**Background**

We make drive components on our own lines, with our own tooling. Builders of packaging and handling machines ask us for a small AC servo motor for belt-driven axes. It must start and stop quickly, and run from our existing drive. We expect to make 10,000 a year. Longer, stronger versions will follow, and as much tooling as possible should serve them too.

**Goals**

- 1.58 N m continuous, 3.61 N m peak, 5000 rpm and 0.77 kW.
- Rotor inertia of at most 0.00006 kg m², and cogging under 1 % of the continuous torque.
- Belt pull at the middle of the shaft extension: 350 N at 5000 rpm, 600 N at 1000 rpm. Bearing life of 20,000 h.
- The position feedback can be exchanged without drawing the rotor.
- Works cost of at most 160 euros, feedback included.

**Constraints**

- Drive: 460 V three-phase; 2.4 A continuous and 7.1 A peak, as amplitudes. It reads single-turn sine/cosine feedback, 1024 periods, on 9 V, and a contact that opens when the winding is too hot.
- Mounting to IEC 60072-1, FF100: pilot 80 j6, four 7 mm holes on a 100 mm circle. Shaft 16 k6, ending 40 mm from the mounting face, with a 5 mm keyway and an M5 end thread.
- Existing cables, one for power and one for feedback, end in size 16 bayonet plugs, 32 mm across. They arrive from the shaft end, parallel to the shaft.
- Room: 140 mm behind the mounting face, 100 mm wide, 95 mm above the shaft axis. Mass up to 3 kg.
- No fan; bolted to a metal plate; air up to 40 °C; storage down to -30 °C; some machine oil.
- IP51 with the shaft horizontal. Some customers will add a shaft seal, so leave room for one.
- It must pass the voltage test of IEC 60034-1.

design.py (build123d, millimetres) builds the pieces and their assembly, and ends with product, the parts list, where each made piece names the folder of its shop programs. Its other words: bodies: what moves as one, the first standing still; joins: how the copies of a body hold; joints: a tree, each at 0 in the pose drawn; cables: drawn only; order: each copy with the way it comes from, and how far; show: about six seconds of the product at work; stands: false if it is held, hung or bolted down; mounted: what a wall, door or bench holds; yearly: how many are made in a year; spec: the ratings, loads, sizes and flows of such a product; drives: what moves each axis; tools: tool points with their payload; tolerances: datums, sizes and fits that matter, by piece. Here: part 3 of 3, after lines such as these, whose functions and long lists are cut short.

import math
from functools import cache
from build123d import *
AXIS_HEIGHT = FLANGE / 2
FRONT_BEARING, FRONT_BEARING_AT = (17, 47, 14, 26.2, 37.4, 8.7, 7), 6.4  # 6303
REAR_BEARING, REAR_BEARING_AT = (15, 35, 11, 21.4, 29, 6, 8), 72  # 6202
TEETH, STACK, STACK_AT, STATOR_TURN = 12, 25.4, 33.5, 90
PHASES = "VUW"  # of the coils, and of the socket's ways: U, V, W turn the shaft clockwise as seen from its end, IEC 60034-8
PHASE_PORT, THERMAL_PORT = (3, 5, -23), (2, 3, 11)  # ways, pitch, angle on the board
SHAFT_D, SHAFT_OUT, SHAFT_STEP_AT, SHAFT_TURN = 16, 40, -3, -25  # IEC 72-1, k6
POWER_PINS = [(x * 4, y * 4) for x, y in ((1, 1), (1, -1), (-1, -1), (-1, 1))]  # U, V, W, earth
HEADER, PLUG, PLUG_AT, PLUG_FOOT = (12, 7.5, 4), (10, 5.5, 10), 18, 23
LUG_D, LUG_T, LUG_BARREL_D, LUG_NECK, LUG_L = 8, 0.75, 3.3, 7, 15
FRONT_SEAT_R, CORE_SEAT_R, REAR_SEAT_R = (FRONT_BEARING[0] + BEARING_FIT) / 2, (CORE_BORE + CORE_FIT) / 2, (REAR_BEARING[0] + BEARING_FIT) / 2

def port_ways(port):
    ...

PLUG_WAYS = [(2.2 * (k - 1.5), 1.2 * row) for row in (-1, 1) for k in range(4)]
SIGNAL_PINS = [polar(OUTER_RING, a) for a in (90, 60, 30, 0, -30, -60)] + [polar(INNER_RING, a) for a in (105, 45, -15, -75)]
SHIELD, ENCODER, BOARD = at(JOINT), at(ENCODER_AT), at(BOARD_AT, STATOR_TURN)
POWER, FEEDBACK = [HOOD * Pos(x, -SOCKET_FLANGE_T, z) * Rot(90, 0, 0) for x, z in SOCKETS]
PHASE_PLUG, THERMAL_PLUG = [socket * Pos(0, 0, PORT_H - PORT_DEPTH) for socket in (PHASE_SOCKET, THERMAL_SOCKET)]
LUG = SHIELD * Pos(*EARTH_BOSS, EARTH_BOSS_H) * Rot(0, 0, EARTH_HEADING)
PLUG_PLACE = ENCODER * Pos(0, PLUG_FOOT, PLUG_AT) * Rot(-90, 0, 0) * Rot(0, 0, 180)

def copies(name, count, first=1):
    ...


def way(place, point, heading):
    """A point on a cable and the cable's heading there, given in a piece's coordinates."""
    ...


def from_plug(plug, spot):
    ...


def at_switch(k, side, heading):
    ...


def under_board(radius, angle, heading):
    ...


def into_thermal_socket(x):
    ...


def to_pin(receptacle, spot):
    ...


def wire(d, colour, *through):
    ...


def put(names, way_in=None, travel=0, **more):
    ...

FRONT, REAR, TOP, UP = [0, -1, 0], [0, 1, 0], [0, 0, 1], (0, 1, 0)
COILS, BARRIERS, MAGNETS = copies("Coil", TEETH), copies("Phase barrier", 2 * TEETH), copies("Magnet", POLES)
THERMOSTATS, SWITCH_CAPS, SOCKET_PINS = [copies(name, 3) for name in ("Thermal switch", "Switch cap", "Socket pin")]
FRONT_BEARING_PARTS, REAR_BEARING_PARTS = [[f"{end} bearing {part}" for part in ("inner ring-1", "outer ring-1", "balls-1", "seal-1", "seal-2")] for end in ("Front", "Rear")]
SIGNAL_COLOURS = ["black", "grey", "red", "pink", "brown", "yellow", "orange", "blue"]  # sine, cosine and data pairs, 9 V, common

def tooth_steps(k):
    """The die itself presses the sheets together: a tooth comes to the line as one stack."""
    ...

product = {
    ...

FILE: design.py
    # Rails, all from the servo drive in its cabinet, which holds the fuses and the stop circuit, and cuts the phases:
    #   460 V three-phase, 2.4 A continuous and 7.1 A peak: power pins A, B, C, black 0.75 mm2 leads for 600 V, phase plug and socket, board, four coils a phase, star point
    #   earth: power pin D, green 0.75 mm2 lead, lug and screw of its own on the rear shield; on through bare joint faces to housing, flange, cover and hood,
    #     and from the hood to both receptacles' flanges and shells, which take the cables' screens
    #   9 V, 0.08 A: feedback pins N and P, encoder plug; the sine, cosine and data pairs come back on pins A to F
    #   thermal input, 24 V, 10 mA: feedback pins R and S, white double-insulated leads, thermal plug and socket, three thermostats in series on the end turns
    "cables": [
        *[wire(1.6, "black", from_plug(PHASE_PLUG, spot), way(SHIELD, bow, UP), way(SHIELD, rise, (0.2, 1, -0.3)), to_pin(POWER, POWER_PINS["UVW".index(phase)]))
          for spot, bow, rise, phase in zip(port_ways(PHASE_PORT), ((8.5, 38, 26), (13, 37, 28.5), (17, 35, 26)), ((10, 50, 24), (15, 52, 27.5), (19.5, 48, 22.5)), PHASES)],
        wire(1.6, "green", way(LUG, (LUG_L, 0, LUG_BARREL_D / 2), (1, 0, 0)), way(SHIELD, (24.5, 44, 18.5), (-0.1, 1, 0.2)), way(SHIELD, (23.5, 61, 21.5), UP), to_pin(POWER, POWER_PINS[3])),
        *[wire(1, "white", at_switch(k, -1, -1), at_switch(k + 1, 1, -1)) for k in range(2)],
        wire(1, "white", at_switch(2, -1, -1), *into_thermal_socket(-0.6)),
        wire(1, "white", at_switch(0, 1, 1), under_board(29.5, 110, (0, 1, 0)), under_board(25, 120, (-1, 0, 0)),
             *[under_board(21.4, angle, (0, -1, 0)) for angle in (110, 70, 30)], under_board(25, 15, (1, -0.7, 0)), *into_thermal_socket(0.6)),
        *[wire(1, "white", from_plug(THERMAL_PLUG, spot), way(SHIELD, (-9.5 + spot[0], 37, 21), (-0.6, 1, 0.1)), way(SHIELD, (-19 + spot[0], 50, 21), (-0.4, 1, 0)), to_pin(FEEDBACK, pin))
          for spot, pin in zip(port_ways(THERMAL_PORT), SIGNAL_PINS[8:])],
        *[wire(0.9, colour, way(PLUG_PLACE, (*spot, PLUG[2] - 1), (0, 0, 1)), to_pin(FEEDBACK, pin)) for colour, spot, pin in zip(SIGNAL_COLOURS, PLUG_WAYS, SIGNAL_PINS)],
    ],
    "order": [
        *[tooth_steps(k) for k in range(TEETH)],
        {"group": "board", "steps": [put("Interconnect board-1"), put(["Phase socket-1", *SOCKET_PINS], REAR, 10)]},
        {"group": "stator", "steps": [
            put("@tooth 1"), *[put(f"@tooth {k + 1}", REAR, 50) for k in range(1, TEETH)], put(BARRIERS[:TEETH], FRONT, 45), put(BARRIERS[TEETH:], FRONT, 45),
            *[put(list(unit), REAR, 15) for unit in zip(THERMOSTATS, SWITCH_CAPS)], put("@board", REAR, 10), put("Thermal socket-1", REAR, 10)]},
        {"group": "rotor", "steps": [
            put("Shaft-1"), put("Rotor core-1", REAR, 75), put(MAGNETS, REAR, 75), put("Magnet band-1", in_place="wound"),
            put(REAR_BEARING_PARTS, REAR, 35)]},
        {"group": "front", "steps": [
            put("Front flange-1"), put(FRONT_BEARING_PARTS, FRONT, 30), put("Circlip-1", FRONT, 15), put("Front O-ring-1", REAR, 15), put("@rotor", REAR, 70)]},
        {"group": "shield", "steps": [put("Rear shield-1"), put("Rear O-ring-1", FRONT, 15), put("Wave spring-1", FRONT, 20)]},
        {"group": "encoder", "steps": [put(["Encoder body-1", "Encoder shaft-1"]), put(copies("Flexure washer", 2), FRONT, 10), put("Encoder flexure-1", FRONT, 10),
                                       put(copies("Flexure screw", 2), FRONT, 10)]},
        # Each receptacle is pinned on the bench, with its leads, plugs and lug on; these go first through its hole in the hood, and later through the shield's window
        {"group": "hood", "steps": [
            put("Connector hood-1"), put(copies("Receptacle gasket", 2), FRONT, 10), put(["Power receptacle-1", "Power shell-1", "Power flange-1", *copies("Power pin", 3), "Earth pin-1"], FRONT, 20),
            put(["Feedback receptacle-1", "Feedback shell-1", "Feedback flange-1", *copies("Signal pin", 10)], FRONT, 20), put(copies("Receptacle screw", 8), FRONT, 25)]},
        # The housing is heated to 175 C to take the stator, which a fixture clocks by its back grooves; no lead hangs from the stator when the shield goes on
        put("Stator housing-1"), put("@stator", FRONT, 85), put("Encapsulation-1", in_place="poured"), put("@shield", REAR, 25), put("@front", FRONT, 100), put(copies("Body screw", 4), FRONT, 100),
        put("Hood gasket-1", TOP, 10), put("@hood", TOP, 20), put("Well screw-1", TOP, 45), put(copies("Lock washer", 2), TOP, 40), put(copies("Hood screw", 2), TOP, 40),
        put("Phase plug-1", REAR, 40), put("Thermal plug-1", REAR, 40), put("Earth lug-1", REAR, 30), put("Earth washer-1", REAR, 30), put("Earth screw-1", REAR, 35),
        put("@encoder", REAR, 35), put("Encoder washer-1", REAR, 10), put("Encoder screw-1", REAR, 30), put(copies("Wing washer", 2), REAR, 35), put(copies("Wing screw", 2), REAR, 35),
        put("Encoder plug-1", path=[[0, 0, 5], [0, 30, 0]]), put("Cover gasket-1", REAR, 10), put("Rear cover-1", REAR, 10), put(copies("Lock washer", 4, 3), REAR, 15), put(copies("Cover screw", 4), REAR, 15),
        put("Serial label-1", path=[[0, 0, 2], [0, -20, 0]]), put("Rating plate-1", [1, 0, 0], 10),
    ],
    "show": [
        {"move": {"shaft": 90}, "seconds": 0.7}, {"move": {"shaft": 180}, "seconds": 0.7}, {"move": {"shaft": -180}, "seconds": 1.4},
        {"move": {"shaft": 1260}, "seconds": 2.4, "steady": True}, {"move": {"shaft": 1440}, "seconds": 0.8},
    ],
    # Both bearing seats are k5, whose middle is drawn
    "tolerances": {"Shaft": {"features": [{"at": [radius, 0, depth + bearing[2] / 2], "size": "js5"}
                                          for radius, depth, bearing in ((FRONT_SEAT_R, FRONT_BEARING_AT, FRONT_BEARING), (REAR_SEAT_R, REAR_BEARING_AT, REAR_BEARING))]}},
    "stands": False,
    "mounted": ["Front flange-1"],
    "spec": {
        "size": [89, 164.7, 126.6], "grams": 2700, "volts": 460, "watts": 770, "ip": 51,
        "mates": [["Front flange-1", "PCD 100"], ["Shaft-1", "M5"]],
        "loads": [{"on": "Shaft-1", "newtons": 600, "way": [0, 0, -1], "at": [0, -SHAFT_OUT / 2, AXIS_HEIGHT]}, {"joint": "shaft", "newton_metres": 3.61}],
    },
}
